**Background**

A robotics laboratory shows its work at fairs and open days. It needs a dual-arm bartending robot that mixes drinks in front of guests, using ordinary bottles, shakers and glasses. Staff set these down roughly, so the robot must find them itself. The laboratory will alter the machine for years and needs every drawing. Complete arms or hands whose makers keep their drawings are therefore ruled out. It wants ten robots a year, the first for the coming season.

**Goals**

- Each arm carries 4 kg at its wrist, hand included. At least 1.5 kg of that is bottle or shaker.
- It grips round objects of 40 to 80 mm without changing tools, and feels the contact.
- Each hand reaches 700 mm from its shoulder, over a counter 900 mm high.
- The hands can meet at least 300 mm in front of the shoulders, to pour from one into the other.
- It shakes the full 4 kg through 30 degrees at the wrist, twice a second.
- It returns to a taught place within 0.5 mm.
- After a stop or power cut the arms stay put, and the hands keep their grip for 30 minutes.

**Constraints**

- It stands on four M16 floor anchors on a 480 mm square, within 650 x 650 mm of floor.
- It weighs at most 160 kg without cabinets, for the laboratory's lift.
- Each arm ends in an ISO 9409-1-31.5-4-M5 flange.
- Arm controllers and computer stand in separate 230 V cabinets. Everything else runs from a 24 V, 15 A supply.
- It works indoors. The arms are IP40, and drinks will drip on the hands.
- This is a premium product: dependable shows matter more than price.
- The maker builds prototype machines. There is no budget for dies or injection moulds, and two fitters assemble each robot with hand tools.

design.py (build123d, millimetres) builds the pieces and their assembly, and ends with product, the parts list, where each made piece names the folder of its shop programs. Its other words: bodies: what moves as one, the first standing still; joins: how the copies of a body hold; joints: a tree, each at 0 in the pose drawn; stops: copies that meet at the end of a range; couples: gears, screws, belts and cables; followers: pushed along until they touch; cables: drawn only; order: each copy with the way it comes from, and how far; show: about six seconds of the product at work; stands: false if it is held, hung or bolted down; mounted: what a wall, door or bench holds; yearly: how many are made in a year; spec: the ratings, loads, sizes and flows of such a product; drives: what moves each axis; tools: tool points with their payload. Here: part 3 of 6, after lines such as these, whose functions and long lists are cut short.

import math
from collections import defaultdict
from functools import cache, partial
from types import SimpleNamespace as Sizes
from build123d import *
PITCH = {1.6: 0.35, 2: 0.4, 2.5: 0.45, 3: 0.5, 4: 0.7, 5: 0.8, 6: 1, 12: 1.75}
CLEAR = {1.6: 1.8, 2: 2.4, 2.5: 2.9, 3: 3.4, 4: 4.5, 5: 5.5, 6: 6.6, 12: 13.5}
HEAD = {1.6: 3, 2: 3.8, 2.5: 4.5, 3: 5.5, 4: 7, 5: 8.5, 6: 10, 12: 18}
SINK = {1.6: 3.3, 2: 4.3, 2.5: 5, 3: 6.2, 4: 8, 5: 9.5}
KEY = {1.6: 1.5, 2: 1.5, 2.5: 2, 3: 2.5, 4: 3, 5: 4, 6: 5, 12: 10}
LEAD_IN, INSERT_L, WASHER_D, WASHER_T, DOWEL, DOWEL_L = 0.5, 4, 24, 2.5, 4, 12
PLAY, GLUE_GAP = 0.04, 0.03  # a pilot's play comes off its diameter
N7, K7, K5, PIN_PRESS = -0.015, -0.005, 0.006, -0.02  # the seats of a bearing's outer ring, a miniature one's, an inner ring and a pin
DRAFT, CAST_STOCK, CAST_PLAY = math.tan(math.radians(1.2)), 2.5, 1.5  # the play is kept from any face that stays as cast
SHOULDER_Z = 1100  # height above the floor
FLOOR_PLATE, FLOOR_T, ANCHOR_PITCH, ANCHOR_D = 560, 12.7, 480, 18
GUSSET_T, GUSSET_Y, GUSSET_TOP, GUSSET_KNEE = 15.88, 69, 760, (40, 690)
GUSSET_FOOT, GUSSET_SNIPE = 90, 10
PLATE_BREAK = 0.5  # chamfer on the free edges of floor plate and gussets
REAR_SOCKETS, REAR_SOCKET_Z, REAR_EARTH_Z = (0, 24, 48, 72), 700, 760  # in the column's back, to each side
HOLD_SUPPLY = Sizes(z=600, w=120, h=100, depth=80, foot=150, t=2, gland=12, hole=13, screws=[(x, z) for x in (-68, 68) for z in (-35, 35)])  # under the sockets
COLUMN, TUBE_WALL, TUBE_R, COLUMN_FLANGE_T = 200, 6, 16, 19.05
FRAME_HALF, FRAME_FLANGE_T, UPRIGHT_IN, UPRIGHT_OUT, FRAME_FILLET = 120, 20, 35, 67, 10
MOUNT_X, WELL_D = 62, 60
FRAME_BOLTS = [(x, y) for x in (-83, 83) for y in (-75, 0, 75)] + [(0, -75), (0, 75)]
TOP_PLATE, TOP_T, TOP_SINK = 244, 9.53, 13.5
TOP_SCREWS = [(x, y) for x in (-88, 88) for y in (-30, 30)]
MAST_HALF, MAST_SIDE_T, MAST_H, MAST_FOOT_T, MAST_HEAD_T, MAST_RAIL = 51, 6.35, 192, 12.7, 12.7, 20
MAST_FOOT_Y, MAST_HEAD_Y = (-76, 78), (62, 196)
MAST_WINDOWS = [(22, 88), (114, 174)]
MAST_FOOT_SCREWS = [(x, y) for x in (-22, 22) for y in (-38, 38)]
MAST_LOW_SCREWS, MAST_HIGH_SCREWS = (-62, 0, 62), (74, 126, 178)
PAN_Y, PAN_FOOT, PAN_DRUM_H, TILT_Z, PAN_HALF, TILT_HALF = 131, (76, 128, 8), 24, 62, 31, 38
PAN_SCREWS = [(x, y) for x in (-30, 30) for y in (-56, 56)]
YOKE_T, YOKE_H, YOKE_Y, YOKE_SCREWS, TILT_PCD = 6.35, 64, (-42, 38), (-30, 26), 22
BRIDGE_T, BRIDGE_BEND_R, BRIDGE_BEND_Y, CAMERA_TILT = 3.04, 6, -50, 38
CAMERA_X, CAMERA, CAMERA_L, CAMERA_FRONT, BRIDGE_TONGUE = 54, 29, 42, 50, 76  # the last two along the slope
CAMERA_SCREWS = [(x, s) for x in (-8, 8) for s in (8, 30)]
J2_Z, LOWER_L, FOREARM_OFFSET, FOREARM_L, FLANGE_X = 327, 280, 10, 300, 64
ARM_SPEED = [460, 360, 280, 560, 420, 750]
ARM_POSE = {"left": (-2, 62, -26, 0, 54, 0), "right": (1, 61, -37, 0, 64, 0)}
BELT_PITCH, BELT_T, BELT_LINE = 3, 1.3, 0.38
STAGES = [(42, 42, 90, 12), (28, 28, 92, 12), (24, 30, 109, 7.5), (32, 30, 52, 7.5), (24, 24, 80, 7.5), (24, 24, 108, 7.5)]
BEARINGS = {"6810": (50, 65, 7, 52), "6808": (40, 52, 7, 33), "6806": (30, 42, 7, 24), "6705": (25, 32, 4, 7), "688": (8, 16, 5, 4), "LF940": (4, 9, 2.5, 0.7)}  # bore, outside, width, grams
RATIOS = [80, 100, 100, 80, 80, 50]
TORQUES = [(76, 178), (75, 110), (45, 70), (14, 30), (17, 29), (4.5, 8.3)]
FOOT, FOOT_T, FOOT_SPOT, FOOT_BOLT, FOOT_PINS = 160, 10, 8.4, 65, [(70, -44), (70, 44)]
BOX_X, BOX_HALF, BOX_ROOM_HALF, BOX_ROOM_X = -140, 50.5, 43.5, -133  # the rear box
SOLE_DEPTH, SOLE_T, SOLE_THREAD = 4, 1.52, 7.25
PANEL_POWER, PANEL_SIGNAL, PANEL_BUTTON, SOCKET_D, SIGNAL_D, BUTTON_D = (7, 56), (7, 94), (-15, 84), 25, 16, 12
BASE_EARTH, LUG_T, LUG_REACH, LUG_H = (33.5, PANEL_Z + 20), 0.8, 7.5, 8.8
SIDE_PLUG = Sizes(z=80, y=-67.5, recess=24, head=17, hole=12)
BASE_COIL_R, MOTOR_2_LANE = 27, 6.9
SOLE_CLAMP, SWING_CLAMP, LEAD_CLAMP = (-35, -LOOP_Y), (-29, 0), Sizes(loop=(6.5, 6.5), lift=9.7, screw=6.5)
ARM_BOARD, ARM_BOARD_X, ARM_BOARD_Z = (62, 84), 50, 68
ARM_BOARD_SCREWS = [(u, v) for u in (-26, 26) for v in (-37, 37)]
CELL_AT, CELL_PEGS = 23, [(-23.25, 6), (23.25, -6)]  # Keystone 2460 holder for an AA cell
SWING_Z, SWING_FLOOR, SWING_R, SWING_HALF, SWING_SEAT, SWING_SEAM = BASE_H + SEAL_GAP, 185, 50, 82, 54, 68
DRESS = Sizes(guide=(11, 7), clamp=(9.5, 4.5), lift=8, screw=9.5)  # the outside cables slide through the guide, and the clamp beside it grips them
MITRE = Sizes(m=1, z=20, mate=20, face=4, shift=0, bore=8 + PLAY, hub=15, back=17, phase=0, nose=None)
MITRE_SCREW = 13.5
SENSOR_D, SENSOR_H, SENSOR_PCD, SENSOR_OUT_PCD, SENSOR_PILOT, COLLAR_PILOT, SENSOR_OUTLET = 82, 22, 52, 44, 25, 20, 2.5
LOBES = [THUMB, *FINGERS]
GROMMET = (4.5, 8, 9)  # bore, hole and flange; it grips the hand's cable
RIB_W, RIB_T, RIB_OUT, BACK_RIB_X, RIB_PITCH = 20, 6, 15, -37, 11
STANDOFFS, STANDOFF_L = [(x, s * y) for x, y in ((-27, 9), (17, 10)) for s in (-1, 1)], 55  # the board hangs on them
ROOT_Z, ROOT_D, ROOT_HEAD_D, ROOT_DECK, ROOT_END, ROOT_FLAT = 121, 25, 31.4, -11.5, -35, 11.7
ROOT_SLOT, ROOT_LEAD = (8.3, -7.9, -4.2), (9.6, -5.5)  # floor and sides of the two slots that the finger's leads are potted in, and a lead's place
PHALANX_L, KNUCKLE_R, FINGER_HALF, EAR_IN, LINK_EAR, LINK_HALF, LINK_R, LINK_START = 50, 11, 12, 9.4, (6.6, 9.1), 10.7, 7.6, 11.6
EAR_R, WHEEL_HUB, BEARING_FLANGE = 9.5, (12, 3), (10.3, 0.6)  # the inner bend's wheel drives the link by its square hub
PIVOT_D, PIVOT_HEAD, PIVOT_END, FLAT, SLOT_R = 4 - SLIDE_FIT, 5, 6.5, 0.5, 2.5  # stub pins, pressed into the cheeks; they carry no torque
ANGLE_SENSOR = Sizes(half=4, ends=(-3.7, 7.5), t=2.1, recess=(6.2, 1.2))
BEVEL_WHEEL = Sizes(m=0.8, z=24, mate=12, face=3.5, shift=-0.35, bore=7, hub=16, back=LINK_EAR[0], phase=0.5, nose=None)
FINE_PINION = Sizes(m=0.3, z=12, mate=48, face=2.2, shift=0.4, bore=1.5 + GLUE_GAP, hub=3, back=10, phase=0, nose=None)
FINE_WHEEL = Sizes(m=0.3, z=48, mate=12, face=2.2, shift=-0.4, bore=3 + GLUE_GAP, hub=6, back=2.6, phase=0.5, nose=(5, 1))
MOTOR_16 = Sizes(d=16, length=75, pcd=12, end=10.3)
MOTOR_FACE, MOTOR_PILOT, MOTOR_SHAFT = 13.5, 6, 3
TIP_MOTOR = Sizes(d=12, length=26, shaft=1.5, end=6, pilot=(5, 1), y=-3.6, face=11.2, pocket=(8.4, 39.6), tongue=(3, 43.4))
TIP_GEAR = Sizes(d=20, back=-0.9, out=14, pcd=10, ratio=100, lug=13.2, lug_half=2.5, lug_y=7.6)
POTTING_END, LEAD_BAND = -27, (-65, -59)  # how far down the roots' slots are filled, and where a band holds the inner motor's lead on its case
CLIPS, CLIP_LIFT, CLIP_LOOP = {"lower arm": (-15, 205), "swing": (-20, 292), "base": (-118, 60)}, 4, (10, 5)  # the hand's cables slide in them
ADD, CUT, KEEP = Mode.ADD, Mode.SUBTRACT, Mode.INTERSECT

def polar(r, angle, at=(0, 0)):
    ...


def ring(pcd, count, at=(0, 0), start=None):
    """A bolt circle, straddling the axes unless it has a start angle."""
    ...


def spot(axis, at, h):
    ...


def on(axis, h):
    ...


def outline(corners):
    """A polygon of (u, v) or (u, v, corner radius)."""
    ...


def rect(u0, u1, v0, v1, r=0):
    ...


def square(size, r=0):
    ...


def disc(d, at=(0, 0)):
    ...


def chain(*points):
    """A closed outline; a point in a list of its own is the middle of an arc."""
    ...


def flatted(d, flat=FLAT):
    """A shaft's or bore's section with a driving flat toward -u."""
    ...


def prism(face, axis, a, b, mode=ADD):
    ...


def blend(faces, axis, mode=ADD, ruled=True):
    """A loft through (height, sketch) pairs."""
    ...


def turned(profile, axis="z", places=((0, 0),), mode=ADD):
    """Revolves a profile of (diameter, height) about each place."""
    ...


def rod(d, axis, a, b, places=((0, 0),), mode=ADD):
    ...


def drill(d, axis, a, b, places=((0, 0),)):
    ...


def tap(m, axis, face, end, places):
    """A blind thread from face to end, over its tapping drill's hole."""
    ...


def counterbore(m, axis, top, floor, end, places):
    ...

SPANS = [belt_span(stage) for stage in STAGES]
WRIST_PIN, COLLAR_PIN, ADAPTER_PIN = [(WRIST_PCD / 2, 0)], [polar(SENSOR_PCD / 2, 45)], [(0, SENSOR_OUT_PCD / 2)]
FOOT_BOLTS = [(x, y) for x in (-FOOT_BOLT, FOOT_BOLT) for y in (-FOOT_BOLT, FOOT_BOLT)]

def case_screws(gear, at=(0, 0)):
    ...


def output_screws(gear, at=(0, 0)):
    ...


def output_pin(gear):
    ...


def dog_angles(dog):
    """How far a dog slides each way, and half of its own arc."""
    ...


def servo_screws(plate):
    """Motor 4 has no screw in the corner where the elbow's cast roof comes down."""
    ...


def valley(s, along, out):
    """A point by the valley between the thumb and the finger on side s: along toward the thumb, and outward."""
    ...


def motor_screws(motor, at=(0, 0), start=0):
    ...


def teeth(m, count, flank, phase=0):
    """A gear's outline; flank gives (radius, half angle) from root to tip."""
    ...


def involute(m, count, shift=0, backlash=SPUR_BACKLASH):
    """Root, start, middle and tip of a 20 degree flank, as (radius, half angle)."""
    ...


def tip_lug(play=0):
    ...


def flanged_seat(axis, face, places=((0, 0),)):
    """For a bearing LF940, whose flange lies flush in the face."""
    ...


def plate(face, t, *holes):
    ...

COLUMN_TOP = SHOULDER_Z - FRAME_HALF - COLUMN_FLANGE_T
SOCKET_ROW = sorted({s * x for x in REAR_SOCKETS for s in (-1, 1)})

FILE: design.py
def floor_outline():
    return square(FLOOR_PLATE, 30)


@cache
def make_floor_plate():
    with BuildPart() as floor:
        prism(floor_outline(), "z", 0, FLOOR_T)
        drill(ANCHOR_D, "z", 0, FLOOR_T, ring(ANCHOR_PITCH * math.sqrt(2), 4))
        chamfer(floor.edges().group_by(Axis.Z)[-1], PLATE_BREAK)
        drill(WELL_D, "z", 0, FLOOR_T)
    return floor.part


@cache
def make_column():
    with BuildPart() as column:
        prism(square(COLUMN, TUBE_R) - square(COLUMN - 2 * TUBE_WALL, TUBE_R - TUBE_WALL), "z", 0, COLUMN_TOP - FLOOR_T)
        drill(12, "y", 0, COLUMN, [(x, REAR_SOCKET_Z - FLOOR_T) for x in SOCKET_ROW])
        drill(4, "y", 0, COLUMN, [(0, REAR_EARTH_Z - FLOOR_T)] + [(x, HOLD_SUPPLY.z + z - FLOOR_T) for x, z in HOLD_SUPPLY.screws])
        drill(HOLD_SUPPLY.hole, "y", 0, COLUMN, [(0, HOLD_SUPPLY.z - FLOOR_T)])
    return column.part


def gusset_outline():
    """Its inner corner is cut away for the column's weld."""
    (out, knee), top = GUSSET_KNEE, GUSSET_TOP - FLOOR_T
    return outline([(GUSSET_SNIPE, 0), (GUSSET_FOOT, 0), (out, knee - FLOOR_T, 20), (5, top, 3), (0, top), (0, GUSSET_SNIPE)])


def unwelded(edges):
    """Those of a gusset's edges that meet neither the column nor the floor plate."""
    return [e for e in edges.filter_by(Plane.XY) if e.center().X > PLATE_BREAK and e.center().Y > GUSSET_SNIPE]


@cache
def make_gusset():
    with BuildPart() as gusset:
        prism(gusset_outline(), "z", 0, GUSSET_T)
        chamfer(unwelded(gusset.edges()), PLATE_BREAK)
    return gusset.part


@cache
def make_column_flange():
    return plate(square(COLUMN, TUBE_R), COLUMN_FLANGE_T, (12, FRAME_BOLTS), (WELL_D, [(0, 0)]))


@cache
def make_shoulder_frame():
    """Two uprights between two flanges; the origin is on the line of the arms' first axes."""
    half, inner, r = FRAME_HALF, FRAME_HALF - FRAME_FLANGE_T, FRAME_FILLET
    with BuildPart() as frame:
        prism(square(COLUMN, TUBE_R), "z", -half, half)
        prism(rect(-UPRIGHT_IN, UPRIGHT_IN, -inner, inner, r), "y", -COLUMN, COLUMN, CUT)
        for s in (-1, 1):
            prism(rect(s * UPRIGHT_OUT, s * COLUMN, -inner, inner), "y", -COLUMN, COLUMN, CUT)
            prism(rect(-FOOT / 2 - 0.5, COLUMN, -FOOT / 2 - 0.5, FOOT / 2 + 0.5, 10), "x", s * MOUNT_X, s * UPRIGHT_OUT, CUT)
            drill(CLEAR[12], "x", s * UPRIGHT_IN, s * MOUNT_X, FOOT_BOLTS)
            drill(6 + PIN_PRESS, "x", s * UPRIGHT_IN, s * MOUNT_X, [(-x, z) for x, z in FOOT_PINS])
        drill(WELL_D, "z", -half, half)
        drill(CLEAR[12], "z", -half, -inner, FRAME_BOLTS)
        drill(CLEAR[12], "z", inner, half, FRAME_BOLTS)  # ways for the key, under the top plate
        drill(6, "z", inner, half, TOP_SCREWS)
    return frame.part


@cache
def make_top_plate():
    with BuildPart() as top:
        add(plate(square(TOP_PLATE, 6), TOP_T, (WELL_D, [(0, 0)]), (CLEAR[6], TOP_SCREWS), (5, MAST_FOOT_SCREWS)))
        turned([(0, TOP_T), (TOP_SINK, TOP_T), (0, TOP_T - TOP_SINK / 2)], "z", TOP_SCREWS, CUT)
    return top.part


def mast_plate(ends, t, screws, well, d, places):
    with BuildPart() as piece:
        prism(rect(-MAST_HALF, MAST_HALF, *ends), "z", 0, t)
        drill(well, "z", 0, t, [(0, sum(ends) / 2)])
        drill(d, "z", 0, t, places)
        for s in (-1, 1):
            tap(5, "x", s * MAST_HALF, s * (MAST_HALF - 11.5), [(y, t / 2) for y in screws])
    return piece.part


@cache
def make_mast_foot():
    return mast_plate(MAST_FOOT_Y, MAST_FOOT_T, MAST_LOW_SCREWS, WELL_D, CLEAR[5], MAST_FOOT_SCREWS)


@cache
def make_mast_head():
    return mast_plate(MAST_HEAD_Y, MAST_HEAD_T, MAST_HIGH_SCREWS, 30, 4, [(x, PAN_Y + y) for x, y in PAN_SCREWS])


@cache
def make_mast_side():
    def edge(k, z, inset=0):
        return MAST_FOOT_Y[k] + (MAST_HEAD_Y[k] - MAST_FOOT_Y[k]) * (z - MAST_FOOT_T) / (MAST_H - MAST_FOOT_T - MAST_HEAD_T) + inset * (1 - 2 * k), z

    low, high = MAST_FOOT_T, MAST_H - MAST_HEAD_T
    face = outline([(MAST_FOOT_Y[0], 0, 2), (MAST_FOOT_Y[1], 0, 2), (*edge(1, low), 8), (*edge(1, high), 8), (MAST_HEAD_Y[1], MAST_H, 2), (MAST_HEAD_Y[0], MAST_H, 2), (*edge(0, high), 8), (*edge(0, low), 8)])
    for a, b in MAST_WINDOWS:
        face -= outline([(*edge(k, z, MAST_RAIL), 8) for k, z in ((0, a), (1, a), (1, b), (0, b))])
    return plate(face, MAST_SIDE_T, (CLEAR[5], [(y, MAST_FOOT_T / 2) for y in MAST_LOW_SCREWS] + [(y, MAST_H - MAST_HEAD_T / 2) for y in MAST_HIGH_SCREWS]))


@cache
def make_camera_yoke():
    front, back = YOKE_Y
    with BuildPart() as yoke:
        prism(outline([(-17, -20, 14), (17, -20, 14), (back, YOKE_H - 30, 10), (back, YOKE_H, 2), (front, YOKE_H, 2), (front, YOKE_H - 14, 6), (-17, 18, 10)]), "z", 0, YOKE_T)
        prism(outline([(-8, 26, 4), (16, 26, 4), (24, YOKE_H - 16, 4), (-24, YOKE_H - 16, 4)]), "z", 0, YOKE_T, CUT)
        drill(CLEAR[3], "z", 0, YOKE_T, ring(TILT_PCD, 4))
        tap(3, "y", YOKE_H, YOKE_H - 8, [(y, YOKE_T / 2) for y in YOKE_SCREWS])
    return yoke.part


BRIDGE_HALF = TILT_HALF + YOKE_T
BRIDGE_SCREWS = [(s * (TILT_HALF + YOKE_T / 2), y) for s in (-1, 1) for y in YOKE_SCREWS]
BRIDGE_SLOPE = Pos(0, BRIDGE_BEND_Y, -BRIDGE_BEND_R) * Rot(CAMERA_TILT, 0, 0) * Pos(0, 0, BRIDGE_BEND_R)
CAMERA_HOLES = [(s * CAMERA_X + x, back - CAMERA_FRONT) for s in (-1, 1) for x, back in CAMERA_SCREWS]


def bridge_faces():
    """The level part with its windows, and the sloping part that carries the cameras."""
    half, wing = BRIDGE_HALF + 2, CAMERA_X + CAMERA / 2 + 1
    level = outline([(-half, BRIDGE_BEND_Y), (half, BRIDGE_BEND_Y), (half, YOKE_Y[1], 4), (-half, YOKE_Y[1], 4)])
    for s in (-1, 1):
        level -= rect(s * 5, s * (half - 13), YOKE_Y[0], YOKE_Y[1] - 10, 5)
    side = [(half, 0), (half, -7, 1.5), (wing, -7, 3), (wing, 1 - CAMERA_FRONT, 3), (26, 1 - CAMERA_FRONT, 3), (26, -BRIDGE_TONGUE, 4)]
    slope = outline(side + [(-c[0], *c[1:]) for c in side[::-1]])
    for d, p in [(CLEAR[3], p) for p in CAMERA_HOLES] + [(CLEAR[3], (x, 18 - CAMERA_FRONT - 24)) for x in (-16, -8, 0, 8, 16)]:
        slope -= disc(d, p)
    for p in BRIDGE_SCREWS:
        level -= disc(CLEAR[3], p)
    return level, slope


@cache
def make_camera_bridge():
    level, slope = bridge_faces()
    half = BRIDGE_HALF + 2
    with BuildPart() as bridge:
        prism(level, "z", 0, BRIDGE_T)
        revolve(on("y", BRIDGE_BEND_Y) * rect(-half, half, 0, BRIDGE_T), Axis((0, BRIDGE_BEND_Y, -BRIDGE_BEND_R), (1, 0, 0)), CAMERA_TILT)
        extrude(BRIDGE_SLOPE * slope, amount=BRIDGE_T, dir=Plane(BRIDGE_SLOPE).z_dir)
    return bridge.part


# ================================================================ circuit boards
def hand_board_outline():
    edge = outline([valley(-1, -30, 8), valley(-1, 30, 8), valley(1, 30, 8), valley(1, -30, 8), (BACK_RIB_X + 4, 28), (BACK_RIB_X + 4, -28)])
    return (edge + [disc(33, p) for p in LOBES]).face()


@cache
def make_hand_board():
    return plate(hand_board_outline(), 1.6, (3.2, STANDOFFS))


@cache
def make_measurement_board():
    return plate(rect(-ARM_BOARD[0] / 2, ARM_BOARD[0] / 2, -ARM_BOARD[1] / 2, ARM_BOARD[1] / 2, 3), 1.6, (3.2, ARM_BOARD_SCREWS), (2.6, [(u, CELL_AT + v) for u, v in CELL_PEGS]))


# ================================================================ bought parts, to their catalogue sizes
def hexagon(across):
    return outline(ring(across / math.cos(math.pi / 6), 6, start=0))


def shank(m, length):
    tip = min(0.6 * PITCH[m], 0.6)
    return [(0, -length), (m - 2 * tip, -length), (m, tip - length), (m, 0)]


@cache
def cap_screw(m, length):
    with BuildPart() as screw:
        turned(shank(m, length) + [(HEAD[m], 0), (HEAD[m], 0.9 * m), (HEAD[m] - 0.2 * m, m), (0, m)])
        prism(hexagon(KEY[m]), "z", 0.45 * m, m, CUT)
    return screw.part


@cache
def button_screw(m, length):
    with BuildPart() as screw:
        turned(shank(m, length) + [(1.9 * m, 0), (1.9 * m, 0.1 * m), (1.55 * m, 0.35 * m), (0.9 * m, 0.55 * m), (0, 0.55 * m)])
        prism(hexagon({3: 2, 4: 2.5, 5: 3}[m]), "z", 0.15 * m, m, CUT)
    return screw.part


def sunk_screw(m, length):
    with BuildPart() as screw:
        turned(shank(m, length)[:3] + [(m, -0.62 * m), (2.24 * m, 0), (0, 0)])
        prism(hexagon(2 * m / 3), "z", -0.4 * m, 0, CUT)
    return screw.part


def set_screw(m, length):
    with BuildPart() as screw:
        turned(shank(m, length) + [(0, 0)])
        prism(hexagon(m / 2), "z", -0.5 * m, 0, CUT)
    return screw.part


def nut(d, across, height):
    with BuildPart() as piece:
        prism(hexagon(across) - disc(d), "z", 0, height)
    return piece.part


def revolved(*profile):
    with BuildPart() as piece:
        turned(profile)
    return piece.part


def dowel(d, length):
    return revolved((0, 0), (d - 0.8, 0), (d, 0.8), (d, length - 0.8), (d - 0.8, length), (0, length))


def bearing_ring(bore, outside, width, outer):
    """One ring of a ball bearing."""
    split, middle, groove = bore + 0.32 * (outside - bore), width / 2, 0.08 * (outside - bore)
    land, shield, edge = outside - 0.32 * (outside - bore), min(0.3, width / 10), min(0.3, width / 16)
    race = [(split, middle - groove), (split - 2 * groove, middle), (split, middle + groove)]
    if outer:
        return revolved((land, 0), (outside - 2 * edge, 0), (outside, edge), (outside, width - edge), (outside - 2 * edge, width), (land, width), (land, width - shield),
                        *((d + 0.06, h) for d, h in [(split, width - shield), *race[::-1], (split, shield)]), (land, shield))
    return revolved((bore, edge), (bore + 2 * edge, 0), (split, 0), *race, (split, width), (bore + 2 * edge, width), (bore, width - edge))


def hub_end(gear):
    return round(0.42 * (gear.length + gear.t)) - gear.length


def reducer_case(gear):
    """Circular spline and the outer ring of the crossed-roller bearing; z = 0 is the flange's seat, the output lies toward -z."""
    face, race, hub, top = -gear.length, gear.out + 0.1, hub_end(gear), gear.t + gear.pilot_h
    front = face + gear.proud
    with BuildPart() as case:
        turned([(race, front), (gear.body - 1, front), (gear.body - PLAY, front + 0.5), (gear.body - PLAY, 0), (gear.flange, 0), (gear.flange, gear.t), (gear.pilot - PLAY, gear.t), (gear.pilot - PLAY, top),
                (gear.shaft + 0.1, top), (gear.shaft + 0.1, gear.t - 2), (gear.out - 3.8, gear.t - 2), (gear.out - 3.8, hub + 0.3), (race, hub + 0.3), (race, front + 4.5), (race + 3, front + 3), (race, front + 1.5)])
        drill(CLEAR[gear.m], "z", 0, gear.t, case_screws(gear))
        if gear.sunk:
            drill(SINK[gear.m], "z", gear.t - gear.sunk, gear.t, case_screws(gear))
    return case.part


def reducer_output(gear):
    """Flexspline and output flange, with its dowel and, on a hollow unit, the sleeve that guards the cables."""
    face, front, hub, cup = -gear.length, gear.proud - gear.length, hub_end(gear), gear.out - 4
    sleeve = [(gear.bore + 2, hub), (gear.bore + 2, gear.end), (gear.bore, gear.end)] if gear.bore else [(0, hub)]
    with BuildPart() as output:
        turned([(gear.bore, face), (gear.out - 1, face), (gear.out - PLAY, face + 0.5), (gear.out - PLAY, front + 1.5), (gear.out + 3, front + 3), (gear.out, front + 4.5), (gear.out, hub),
                (cup, hub), (cup, gear.t - 2.5), (cup - 1.2, gear.t - 2.5), (cup - 1.2, hub), *sleeve])
        drill(gear.out_m, "z", face, hub - 1.5, output_screws(gear))
        turned([(0, face), (gear.pin, face), (gear.pin, face - 2.4), (gear.pin - 0.8, face - 2.8), (0, face - 2.8)], "z", output_pin(gear))
    return output.part


def reducer_input(gear):
    """Wave generator on its input shaft."""
    bore, low, high = gear.bore + 3 * bool(gear.bore), max(hub_end(gear) + 0.5, gear.t - 11), gear.t - 2.3
    with BuildPart() as shaft:
        turned([(bore, low), (gear.out - 5.3, low), (gear.out - 5.3, high), (gear.shaft, high), (gear.shaft, gear.end), (bore, gear.end)])
        prism(rect(-gear.shaft, FLAT - gear.shaft / 2, -gear.shaft, gear.shaft), "z", gear.t + gear.pilot_h + 0.1, gear.end, CUT)
    return shaft.part


def servo_stator(servo):
    with BuildPart() as stator:
        prism(square(servo.frame, servo.frame / 10), "z", -servo.stator, 0)
        rod(servo.pilot, "z", 0, 2)
        drill(servo.shaft + 0.1, "z", -servo.stator, 2)
        drill(servo.frame / 2 + 0.6, "z", 4 - servo.stator, -8)
        drill(servo.m, "z", 0, -9, ring(servo.pcd, 4))
    return stator.part


def servo_brake(servo):
    front, back = -servo.stator, -servo.stator - servo.brake
    with BuildPart() as brake:
        prism(square(servo.frame, servo.frame / 4), "z", back, front)
        drill(servo.shaft + 0.4, "z", back, front)
        drill(0.75 * servo.frame + 1, "z", front - 6.2, front - 2.8)
    return brake.part


def servo_encoder(servo):
    front = -servo.stator - servo.brake
    back, d = front - servo.encoder, servo.frame - 10
    with BuildPart() as encoder:
        turned([(0, back), (d - 2, back), (d, back + 1), (d, front), (d - 8, front), (d - 8, front - 6), (0, front - 6)])
    return encoder.part


def servo_rotor(servo):
    """Shaft with magnets, brake disc and code disc."""
    brake, code = -servo.stator, -servo.stator - servo.brake
    with BuildPart() as rotor:
        rod(servo.shaft, "z", code - 4, servo.end)
        rod(servo.frame / 2, "z", 4.2 - servo.stator, -8.2)
        rod(0.75 * servo.frame, "z", brake - 6, brake - 3)
        rod(servo.frame - 20, "z", code - 4, code - 3)
        prism(rect(-servo.shaft, FLAT - servo.shaft / 2, -servo.shaft, servo.shaft), "z", 3, servo.end, CUT)
    return rotor.part


def pulley_radius(count):
    return count * BELT_PITCH / (2 * math.pi) - BELT_LINE


def pulley(count, width, bore, flange=0.6):
    r, step = pulley_radius(count), 360 / count
    flank = [(r - 1.14, 0.40 * step), (r - 0.85, 0.27 * step), (r - 0.45, 0.2 * step), (r, 0.17 * step)]
    with BuildPart() as wheel:
        prism(teeth(1, count, flank), "z", flange, width - flange)
        if flange:
            rod(2 * r + 2.4, "z", 0, flange)
            rod(2 * r + 2.4, "z", width - flange, width)
        prism(flatted(bore + PLAY), "z", 0, width, CUT)
        drill(3, "x", 0, -r - 2, [(0, width / 2)])
    return wheel.part

def belt(k):
    """The belt's back, round the reducer's pulley at the origin and the motor's on +x."""
    small, large, _, width = STAGES[k]
    r1, r2, span, wide = pulley_radius(large), pulley_radius(small), SPANS[k], 6 if width < 10 else 9
    lean = math.degrees(math.acos((r1 - r2) / span))

    def loop(out):
        return chain(polar(r1 + out, lean), [(-r1 - out, 0)], polar(r1 + out, -lean), polar(r2 + out, -lean, (span, 0)), [(span + r2 + out, 0)], polar(r2 + out, lean, (span, 0)))

    with BuildPart() as band:
        prism(loop(BELT_T) - loop(0.02), "z", (width - wide) / 2, (width + wide) / 2)
    return band.part


def bevel_gear(gear):
    """Straight bevel teeth on a 90 degree pair; the cones' apex is at the origin and the body lies toward -z."""
    cone = math.atan2(gear.z, gear.mate)
    c, s, r, heel = math.cos(cone), math.sin(cone), gear.m * gear.z / 2, gear.m * gear.mate / 2
    toe = 1 - gear.face / math.hypot(r, heel)
    flank = [(q * c, heel - (q - r / c) * s, half / c) for q, half in involute(gear.m, gear.z / c, gear.shift, 0.12 * gear.m)]
    (root, root_z, _), (tip, tip_z, _) = flank[0], flank[-1]
    near, far = toe * tip_z - 0.2, root_z + 0.3
    with BuildPart() as wheel:
        blend([(-z, teeth(gear.m, gear.z, [(q * z / h, half) for q, h, half in flank], gear.phase)) for z in (near, far)], "z")
        turned([(0, -toe * root_z), (2 * toe * root, -toe * root_z), (2 * toe * (tip + 0.1 * c), toe * (0.1 * s - tip_z)), (2 * (tip + 0.1 * c), 0.1 * s - tip_z), (2 * root - 0.4 * c, -root_z - 0.2 * s), (0, -root_z - 0.2 * s)], mode=KEEP)
        rod(gear.hub, "z", -root_z, -gear.back)
        if gear.nose:
            rod(gear.nose[0], "z", -gear.nose[1], -root_z)
        prism(disc(gear.bore) if gear is BEVEL_WHEEL else flatted(gear.bore, min(FLAT, gear.bore / 6)), "z", 0, -gear.back, CUT)
        if gear is BEVEL_WHEEL:
            prism(square(WHEEL_HUB[0] - PIN_PRESS, WHEEL_HUB[1]), "z", -gear.back, -LINK_EAR[1])
            flanged_seat("z", -LINK_EAR[1])
        if gear is MITRE:
            drill(3, "x", 0, -gear.hub, [(0, -MITRE_SCREW)])
    return wheel.part


def gearmotor_case(motor):
    with BuildPart() as case:
        turned([(MOTOR_SHAFT + 0.06, 1), (MOTOR_PILOT - PLAY, 1), (MOTOR_PILOT - PLAY, 0), (motor.d, 0), (motor.d, -motor.length + 0.5), (motor.d - 1, -motor.length), (0, -motor.length),
                (0, -4.05), (6.1, -4.05), (6.1, -1.95), (MOTOR_SHAFT + 0.06, -1.95)])
        drill(1.6, "z", 0, -4, motor_screws(motor))
    return case.part


def gearmotor_shaft(motor):
    with BuildPart() as shaft:
        turned([(0, -4), (6, -4), (6, -2), (MOTOR_SHAFT, -2), (MOTOR_SHAFT, motor.end), (0, motor.end)])
        prism(rect(-MOTOR_SHAFT, FLAT - MOTOR_SHAFT / 2, -MOTOR_SHAFT, MOTOR_SHAFT), "z", 2, motor.end, CUT)
    return shaft.part


def tip_motor_case():
    motor, (pilot, height) = TIP_MOTOR, TIP_MOTOR.pilot
    return revolved((motor.shaft + 0.06, height), (pilot - PLAY, height), (pilot - PLAY, 0), (motor.d, 0), (motor.d, -motor.length), (0, -motor.length), (0, -20.05), (5.1, -20.05), (5.1, -3.95), (motor.shaft + 0.06, -3.95))


def tip_motor_shaft():
    """The pinion stops on the end of the flat."""
    d, end = TIP_MOTOR.shaft, TIP_MOTOR.end
    with BuildPart() as shaft:
        turned([(0, -20), (5, -20), (5, -4), (d, -4), (d, end), (0, end)])
        prism(rect(-d, -d / 3, -d, d), "z", TIP_MOTOR.face - FINE_PINION.back, end, CUT)
    return shaft.part


def tip_gear_case():
    """z runs along the knuckle from the finger's middle, and the lug lies toward +y."""
    gear, front, race = TIP_GEAR, LINK_EAR[1], TIP_GEAR.out + 0.1
    with BuildPart() as case:
        prism(tip_lug(PLAY), "z", gear.lug_y, front)
        rod(gear.d - 0.02, "z", gear.back, front)
        turned([(0, gear.back), (3.1, gear.back), (3.1, 0.3), (race, 0.3), (race, 5.5), (race + 2, 6.5), (race, 7.5), (race, front), (0, front)], mode=CUT)
        drill(CLEAR[1.6], "z", gear.lug_y, front, [(0, gear.lug)])
    return case.part


def tip_gear_output():
    d = TIP_GEAR.out
    with BuildPart() as output:
        turned([(0, 3.4), (d - 1, 3.4), (d - 1, 0.4), (d, 0.4), (d, 5.5), (d + 2, 6.5), (d, 7.5), (d, EAR_IN), (PIVOT_HEAD + PLAY, EAR_IN), (PIVOT_HEAD + PLAY, LINK_EAR[1]),
                (PIVOT_D + 0.02, LINK_EAR[1]), (PIVOT_D + 0.02, PIVOT_END - 0.3), (0, PIVOT_END - 0.3)])
        drill(1.6, "z", EAR_IN, EAR_IN - 4, ring(TIP_GEAR.pcd, 3, start=-90))
    return output.part


def tip_gear_input():
    end, cam = TIP_MOTOR.y + FINE_WHEEL.nose[1], TIP_GEAR.out - 1.1
    with BuildPart() as shaft:
        turned([(0, end), (3, end), (3, 0.4), (cam, 0.4), (cam, 3.3), (0, 3.3)])
        prism(rect(-3, FLAT - 1.5, -3, 3), "z", end, TIP_MOTOR.y + FINE_WHEEL.back, CUT)
    return shaft.part


def flanged_ring():
    (bore, outside, width, _), (flange, t) = BEARINGS["LF940"], BEARING_FLANGE
    with BuildPart() as outer:
        add(bearing_ring(bore, outside, width, True))
        prism(disc(flange) - disc(outside - 1), "z", width - t, width)
    return outer.part


def angle_sensor():
    """A potted magnetic sensor on the inside of an ear; the pin's magnet turns in its recess and touches nothing. z from the finger's middle."""
    sensor, ear = ANGLE_SENSOR, LINK_EAR[0]
    with BuildPart() as part:
        prism(rect(-sensor.half, sensor.half, *sensor.ends, 2), "z", ear - sensor.t, ear)
        drill(sensor.recess[0], "z", ear, ear - sensor.recess[1])
    return part.part


def potting(s, lead_):
    """Fills a root's slot round its lead, a little proud of the sleeve, so that the bearing or bore over it seals on it."""
    with BuildPart() as fill:
        prism(rect(s * ROOT_SLOT[0], s * ROOT_D, *ROOT_SLOT[1:]), "z", POTTING_END, ROOT_DECK)
        rod(ROOT_D + 0.1, "z", POTTING_END, ROOT_DECK, mode=KEEP)
        drill(lead_, "z", POTTING_END, ROOT_DECK, [(s * ROOT_LEAD[0], ROOT_LEAD[1])])
    return fill.part


def lead_band():
    """Shrunk round a gear motor and its lead, which lies toward +y."""
    def section(wall):
        half = FINGER_LEAD / 2 + wall
        return disc(MOTOR_16.d + 2 * wall) + rect(-half, half, 0, MOTOR_16.d / 2 + FINGER_LEAD + wall, half)

    with BuildPart() as band:
        prism(section(0.35) - section(GLUE_GAP / 2), "z", *LEAD_BAND)
    return band.part


def hold_supply():
    """Its back lies on z = 0, its gland reaches into the column, and the release key is on its lid."""
    unit = HOLD_SUPPLY
    with BuildPart() as box:
        prism(rect(-unit.foot / 2, unit.foot / 2, -unit.h / 2, unit.h / 2, 4), "z", 0, unit.t)
        prism(rect(-unit.w / 2, unit.w / 2, -unit.h / 2, unit.h / 2, 4), "z", unit.t, unit.depth)
        rod(19, "z", unit.depth, unit.depth + 4)
        rod(unit.gland, "z", -2 * TUBE_WALL, 0)
        drill(CLEAR[4], "z", 0, unit.t, unit.screws)
    return box.part


def socket(d, inside, flange, outside, keys=(0,)):
    """A round socket, coded by the angles of its keys; its shoulder is at z = 0 and its thread points to -z."""
    with BuildPart() as piece:
        turned([(0, -inside), (d, -inside), (d, 0), (flange, 0), (flange, 2.5), (d, 2.5), (d, outside), (0.75 * d, outside), (0.75 * d, 3), (0, 3)])
        for angle in keys:
            prism(Rot(0, 0, angle) * rect(0.3 * d, 0.4 * d, -0.06 * d, 0.06 * d), "z", 3, outside - 1)
    return piece.part


def force_sensor():
    with BuildPart() as sensor:
        turned([(12, 3), (COLLAR_PILOT, 3), (COLLAR_PILOT, 0), (SENSOR_D - 2, 0), (SENSOR_D, 1), (SENSOR_D, SENSOR_H - 1), (SENSOR_D - 2, SENSOR_H), (SENSOR_PILOT, SENSOR_H), (SENSOR_PILOT, SENSOR_H - 3), (12, SENSOR_H - 3)])
        counterbore(4, "z", SENSOR_H, 13, 0, ring(SENSOR_PCD, 4, start=0))
        drill(4, "z", SENSOR_H, SENSOR_H - 8, ring(SENSOR_OUT_PCD, 4))
        drill(DOWEL + 0.02, "z", 0, 5, COLLAR_PIN)
        drill(DOWEL + 0.02, "z", SENSOR_H, SENSOR_H - 5, ADAPTER_PIN)
        rod(7, "x", SENSOR_D / 2 - 2, SENSOR_D / 2 + SENSOR_OUTLET, [(0, SENSOR_H / 2)])
    return sensor.part


def brake_button():
    """Its plunger lies sunk in a collar, so that only a fingertip presses it."""
    return revolved((0, -11), (BUTTON_D, -11), (BUTTON_D, 0), (19, 0), (19, 8), (16, 8), (16, 2), (9, 2), (9, 4), (0, 4))


def pan_base():
    w, length, t = PAN_FOOT
    with BuildPart() as base:
        prism(rect(-w / 2, w / 2, -length / 2, length / 2, 3), "z", 0, t)
        prism(rect(-PAN_HALF, PAN_HALF, -48, 48, 10), "z", t, PAN_DRUM_H)
        turned([(0, PAN_DRUM_H), (24, PAN_DRUM_H), (24, PAN_DRUM_H + 8), (30, PAN_DRUM_H + 8), (30, PAN_DRUM_H + 12), (0, PAN_DRUM_H + 12)])
        drill(CLEAR[4], "z", 0, t, PAN_SCREWS)
    return base.part


def pan_body():
    low = PAN_DRUM_H + 0.1
    with BuildPart() as body:
        prism(outline([(-44, low, 4), (50, low, 4), (50, TILT_Z + 38, 26), (-44, TILT_Z + 38, 20)]), "x", -PAN_HALF, PAN_HALF)
        turned([(0, low), (24.1, low), (24.1, low + 7.8), (30.1, low + 7.8), (30.1, low + 12), (0, low + 12)], mode=CUT)
        drill(20.1, "x", -PAN_HALF, PAN_HALF, [(0, TILT_Z)])
    return body.part


def tilt_shaft():
    with BuildPart() as shaft:
        rod(20, "x", -TILT_HALF, TILT_HALF)
        for s in (-1, 1):
            rod(34, "x", s * (PAN_HALF + 0.1), s * TILT_HALF)
            drill(3, "x", s * TILT_HALF, s * (TILT_HALF - 6.5), ring(TILT_PCD, 4))
    return shaft.part


def camera():
    """C-mount face at z = 0, looking along +z; its foot is toward -y."""
    with BuildPart() as body:
        prism(square(CAMERA, 2), "z", -CAMERA_L, 0)
        drill(25.4, "z", 0, -6)
        drill(3, "y", -CAMERA / 2, 4 - CAMERA / 2, [(x, -back) for x, back in CAMERA_SCREWS])
        rod(10, "z", -CAMERA_L - 12, -CAMERA_L, [(-6, 4), (6, 4)])
        prism(square(CAMERA + 1) - square(CAMERA - 0.8, 1.6), "z", -14, -14.8, CUT)  # the seam behind the lens mount
        turned([(0, CAMERA / 2), (10, CAMERA / 2), (10, CAMERA / 2 + 4), (7, CAMERA / 2 + 5.5), (0, CAMERA / 2 + 5.5)], "y", [(0, 9 - CAMERA_L)])
    return body.part


def lens():
    with BuildPart() as barrel:
        turned([(0, -4), (25.4, -4), (25.4, 0), (29, 0), (29, 4), (40, 6), (40, 22), (38, 22), (38, 25), (43, 25), (43, 46), (41, 46), (41, 49), (47, 49), (47, 74), (44, 74), (44, 77),
                (54, 77), (54, 84), (61, 86), (61, 95), (55, 95), (48, 89), (39, 89), (39, 87.5), (42, 87.5), (42, 86), (0, 86)])
        rod(4, "y", 22, 28, [(0, 62)])  # the rings' lock screws
        rod(4, "x", 26, 34, [(0, 80.5)])
    return barrel.part


def lens_glass():
    with BuildPart() as glass:
        revolve(on("y", 0) * chain((0, 86), (21, 86), (21, 87.5), (19.3, 87.5), [(10, 90.8)], (0, 92)), Axis.Z)
    return glass.part


def plug(d):
    """A push-in blanking plug for a hole of that size, with two gripping ribs."""
    rib = d + min(1, d / 20)
    return revolved((0, 0), (d, 0), (rib, -1), (d, -2), (rib, -3), (d - 1, -4.5), (d - 5, -4.5), (d - 5, -1.5), (0, -1.5))


def domed_plug():
    head, hole = SIDE_PLUG.head, SIDE_PLUG.hole
    return revolved((0, 2), (head - 6, 1.7), (head, 0.8), (head, 0), (hole + 0.3, 0), (hole + 0.3, -4), (hole - 1, -5), (0, -5))


def insert(m):
    """The glue keys into its groove."""
    return revolved((m, 0), (m + 1, 0), (m + 1, -1.5), (m + 0.6, -1.5), (m + 0.6, -2.5), (m + 1, -2.5), (m + 1, -INSERT_L), (m, -INSERT_L))


def ring_terminal():
    with BuildPart() as lug:
        prism(disc(8) + rect(0, LUG_REACH, -2, 2) - disc(4.3), "z", 0, LUG_T)
        rod(4, "z", 0, LUG_H, [(LUG_REACH, 0)])
    return lug.part


def cable_holder(loop, lift, foot, screw=None):
    """A loop on a foot; the cables run along y, that high above the foot's underside."""
    w, h = loop[0] / 2, loop[1] / 2
    with BuildPart() as holder:
        prism(foot, "z", 0, 2 if screw else 1)
        prism(rect(-w - 1, w + 1, lift - h - 1, lift + h + 1, 2.8) + rect(-4, 4, 0, lift) - rect(-w, w, lift - h, lift + h, 1.8), "y", -2, 2)
        if screw:
            drill(CLEAR[3], "z", 0, 2, [screw])
    return holder.part


def dress_holder(loop):
    return cable_holder(loop, DRESS.lift, rect(-5, DRESS.screw + 4, -3.5, 3.5, 2), (DRESS.screw, 0))


def grommet():
    bore, hole, flange = GROMMET
    return revolved((bore, 1.5), (flange, 1.5), (flange, 0), (hole + 0.3, 0), (hole + 0.3, -12), (hole - 1, -13), (bore, -13))


def slit_grommet(hole, length):
    """Goes round a lead whose plug has already passed the hole; the slit is closed"""
    return revolved((hole - 2, 1), (hole + 2, 1), (hole + 2, 0), (hole + 0.2, 0), (hole + 0.2, 0.5 - length), (hole - 1, -length), (hole - 2, -length))


# ================================================================ putting it together
places, bodies, bought = defaultdict(list), defaultdict(list), {}
order, joins, joints, couples, followers, end_stops, drives, cables, tools = ([] for _ in range(9))
FACING = {"+x": Rot(0, 90, 0), "-x": Rot(0, -90, 0), "+y": Rot(-90, 0, 0), "-y": Rot(90, 0, 0), "+z": Rot(0, 0, 0), "-z": Rot(180, 0, 0)}
STANDARDS = {"Screw": "ISO4762", "Button screw": "ISO7380", "Countersunk screw": "ISO10642"}
SIDE_X = Location(Plane.YZ)  # a flat piece's u, v and thickness along y, z and x


def facing(way, h=0, at=(0, 0)):
    """A place at height h on an axis, with its own z pointing that way."""
    return Pos(spot(way[1], at, h)) * FACING[way]


def point(place, p=(0, 0, 0)):
    return [round(v, 3) for v in (place * Pos(*p)).position]


def direction(place, way=(0, 0, 1)):
    return [round(v, 5) for v in (place * Pos(*way)).position - place.position]


def put(piece, body, place):
    places[piece].append(place)
    bodies[body].append(name := f"{piece}-{len(places[piece])}")
    return name


def step(steps, names, place, travel, way=(0, 0, 1)):
    """One step of the order: the copies come in along the place's z."""
    steps.append({"put": [names] if isinstance(names, str) else list(names), "from": direction(place, way), "travel": travel})
    return names


def step_round(steps, name, place, *moves):
    """A step that comes in by several straight moves, given from its place outward."""
    steps.append({"put": [name], "path": [direction(place, move) for move in moves]})
    return name


def group(steps, name, inner, place, travel, way=(0, 0, 1)):
    steps.append({"group": name, "steps": inner})
    step(steps, "@" + name, place, travel, way)


def screws(steps, m, length, body, frame, way, h, pattern, kind="Screw", sunk=0):
    """Screws whose heads bear at height h of the frame, so deep in a well, and look that way."""
    piece = f"{kind} M{m}x{length}"  # cap screws are class 12.9, and every screw and nut takes medium threadlocker, which joins leave out
    bought[piece] = {"bought": f"{STANDARDS[kind]} M{m}x{length}", "finish": "zinc steel"}
    return step(steps, [put(piece, body, frame * facing(way, h, at)) for at in pattern], frame * FACING[way], length + sunk + 4)


def washers(steps, frame, way, h, pattern):
    """Hardened M12 washers, which keep heads and nuts from sinking into the aluminium."""
    return step(steps, [put("Washer M12", "stand", frame * facing(way, h, at)) for at in pattern], frame * FACING[way], 20)


def pin(steps, size, body, place, holder):
    """A dowel, pressed in along the place's z until its end stands at the place."""
    name = step(steps, put("Dowel " + size, body, place), place, 20)
    join("press", name, holder)
    return name


def inserts(steps, m, body, place, pattern, holder):
    """Threaded inserts, glued into a resin piece."""
    join("glue", holder, *step(steps, [put(f"Insert M{m}", body, place * Pos(*at, 0)) for at in pattern], place, 10))


def grub(steps, body, place, shaft):
    """A set screw on a shaft's flat."""
    step(steps, put("Set screw M3x3", body, place * facing("-x", FLAT - shaft / 2 - 3)), place, 22, (-1, 0, 0))


def join(how, a, *others):
    joins.extend([a, b, how] for b in others)


def hinge(name, parent, body, place, way=(0, 0, 1), limits=None, pose=0, **words):
    joints.append({"name": name, "type": "hinge", "on": parent, "moves": body, "at": point(place), "axis": direction(place, way), **({"range": [v - pose for v in limits]} if limits else {}), **words})
    return name


def bearing(steps, name, place, outer, inner, travel=20, way=(0, 0, 1), pressed=("outer", "inner")):
    """A ball bearing; outer and inner are the (body, copy) that hold its rings. A ring that isn't pressed is a slide fit."""
    rings = []
    for ring_, (body, holder) in (("outer", outer), ("inner", inner)):
        rings.append(put(f"Bearing {name} {ring_}", body, place))
        if ring_ in pressed:
            join("press", rings[-1], holder)
    step(steps, rings, place, travel, way)
    return rings[1]


class Drive:
    """One arm axis: reducer, motor on its plate, pulleys and belt."""

    def __init__(self, side, k, gear, name, place, turned_place, parent, child):
        self.side, self.k, self.gear, self.place, self.parent = side, k, gear, place, parent
        self.joint = f"{side} axis {k + 1}"
        self.input, self.motor = self.joint + " input", self.joint + " motor"
        self.unit = [put(name + " case", parent, place), put(name + " output", child, turned_place), put(name + " input", self.input, place)]
        hinge(self.input, parent, self.input, place)
        sense = round(Vector(direction(place)).dot(Vector(next(j["axis"] for j in joints if j["name"] == self.joint))))
        couples.append({"follows": self.input, "drive": self.joint, "ratio": -sense * RATIOS[k], "between": [self.unit[2], self.unit[1]], "unit": True})
        self.driven = self.input

    def fit_pulley(self, steps, place=None, shaft=None):
        _, count, _, width = STAGES[self.k]
        self.wheel_place = place or self.place * Pos(0, 0, self.gear.end - width)
        self.wheel = put(f"Pulley {count}T bore {8 if shaft else self.gear.shaft}", self.driven, self.wheel_place)
        step(steps, self.wheel, self.wheel_place, 25)
        grub(steps, self.driven, self.wheel_place * Pos(0, 0, width / 2), 8 if shaft else self.gear.shaft)

    def fit_motor(self, steps, name, servo, plate_, place, body, way, travel):
        """The motor, its plate and its pulley are put together aside, and go in as one.

        The pulley has no flanges. Where it leads the way in, it enters a belt that already hangs on the reducer's pulley; elsewhere the belt slides on to it afterwards."""
        aside = []
        parts = [put(f"{name} {part}", body, place) for part in ("stator", "brake", "encoder")] + [put(name + " rotor", self.motor, place)]
        aside.append({"put": parts})
        step(aside, put(plate_.name + " motor plate", body, place), place, 30)
        screws(aside, servo.m, 10 if servo.m == 4 else 8, body, place, "+z", plate_.t, servo_screws(plate_))
        count, _, _, width = STAGES[self.k]
        self.pinion = put(f"Plain pulley {count}T bore {servo.shaft}", self.motor, place * Pos(0, 0, servo.end - width))
        step(aside, self.pinion, place, 25)
        grub(aside, self.motor, place * Pos(0, 0, servo.end - width / 2), servo.shaft)
        if way < 0:
            self.fit_belt(steps, place, body)
        group(steps, self.motor, aside, place, travel, (0, 0, way))
        if way > 0:
            self.fit_belt(steps, place, body)
        hinge(self.motor, body, self.motor, place)
        rated, peak = TORQUES[self.k]
        drives.append({"joint": self.joint, "by": [parts[0], parts[3]], "rated": rated, "peak": peak, "speed": ARM_SPEED[self.k], "brake": True})

    def fit_belt(self, steps, motor, body):
        """An endless belt, hooked over the reducer's flanges while it is slack; a spring balance then pulls the motor along its slots, and the screws are tightened."""
        normal, start = Vector(direction(self.wheel_place)), self.wheel_place.position
        toward = motor.position - start
        band = put(f"Belt {STAGES[self.k][2] * BELT_PITCH}", body, Location(Plane(start, toward - normal * toward.dot(normal), normal)))
        steps.append({"put": [band], "in_place": "wound"})
        couples.append({"follows": self.motor, "drive": self.driven, "between": [self.pinion, self.wheel], "belt": band})


def arm_frames(side):
    q, s = ARM_POSE[side], 1 if side == "right" else -1
    base = Location(Plane((s * MOUNT_X, 0, SHOULDER_Z), (0, -1, 0), (s, 0, 0)))
    swing = base * Rot(0, 0, q[0])
    lower = swing * Pos(0, 0, J2_Z) * Rot(0, q[1], 0)
    elbow = lower * Pos(0, 0, LOWER_L) * Rot(0, q[2], 0)
    fore = elbow * Pos(0, 0, FOREARM_OFFSET) * Rot(q[3], 0, 0)
    tilt = fore * Pos(FOREARM_L, 0, 0) * Rot(0, q[4], 0)
    flange = tilt * Pos(FLANGE_X, 0, 0) * Rot(q[5], 0, 0) * FACING["+x"]
    return base, swing, lower, elbow, fore, tilt, flange


def link_names(side):
    return ["stand"] + [f"{side} {n}" for n in ("swing", "lower arm", "elbow", "forearm", "wrist", "hand")]


def panel_parts(steps, piece, lock, body, place, t):
    step(steps, put(piece, body, place), place, 20)
    step(steps, put(lock, body, place * facing("-z", -t)), place, 15, (0, 0, -1))


def fit_dog(steps, piece, dog, place, joint, parent, stop):
    """A stop dog on a hinge of its own; returns the copy, for the link that pushes it."""
    body, slide = joint + " dog", math.floor(10 * dog_angles(dog)[0]) / 10
    name = step(steps, put(piece, body, place), place, 45)
    hinge(body, parent, body, place * Pos(0, 0, dog.t / 2), limits=(-slide, slide))
    end_stops.extend({"joint": body, "at": s * slide, "between": [name, stop]} for s in (-1, 1))
    return name


def fit_bumper(steps, body, frame, slope, x, casting):
    start, end = (Vector(u, 0, z) for u, z in slope)
    along = (end - start) / (end.X - start.X)
    place = frame * Location(Plane(start + along * (x - start.X), along, along.cross(Vector(0, 1, 0))))
    join("glue", step(steps, put("Bumper", body, place), place, 8), casting)


def base_clip(base, down):
    """The place of the cable clip on the rear box's drafted side, which faces the floor."""
    x, z = CLIPS["base"]
    return base * Location(Plane((x, down * (BOX_HALF - DRAFT * (z - FOOT_T)), z), (1, 0, 0), (0, down, DRAFT)))


def lead_clamps(base, swing):
    """The places of the two clamps of motor 2's cable; each has its screw toward its own +y."""
    toward = Vector(SWING_CLAMP) - Vector(0, MOTOR_2_LANE)
    return [frame * Pos(*at, z) * Rot(0, 0, angle - 90) * Pos(0, -LEAD_CLAMP.screw, 0)
            for frame, at, z, angle in ((base, SOLE_CLAMP, SOLE_DEPTH, 180), (swing, SWING_CLAMP, SWING_FLOOR, math.degrees(math.atan2(toward.Y, toward.X))))]


def base_lugs(base):
    """The places of the ring terminals outside and inside the base's earth stud."""
    return base * facing("-x", BOX_X, BASE_EARTH), base * facing("+x", BOX_ROOM_X, BASE_EARTH)
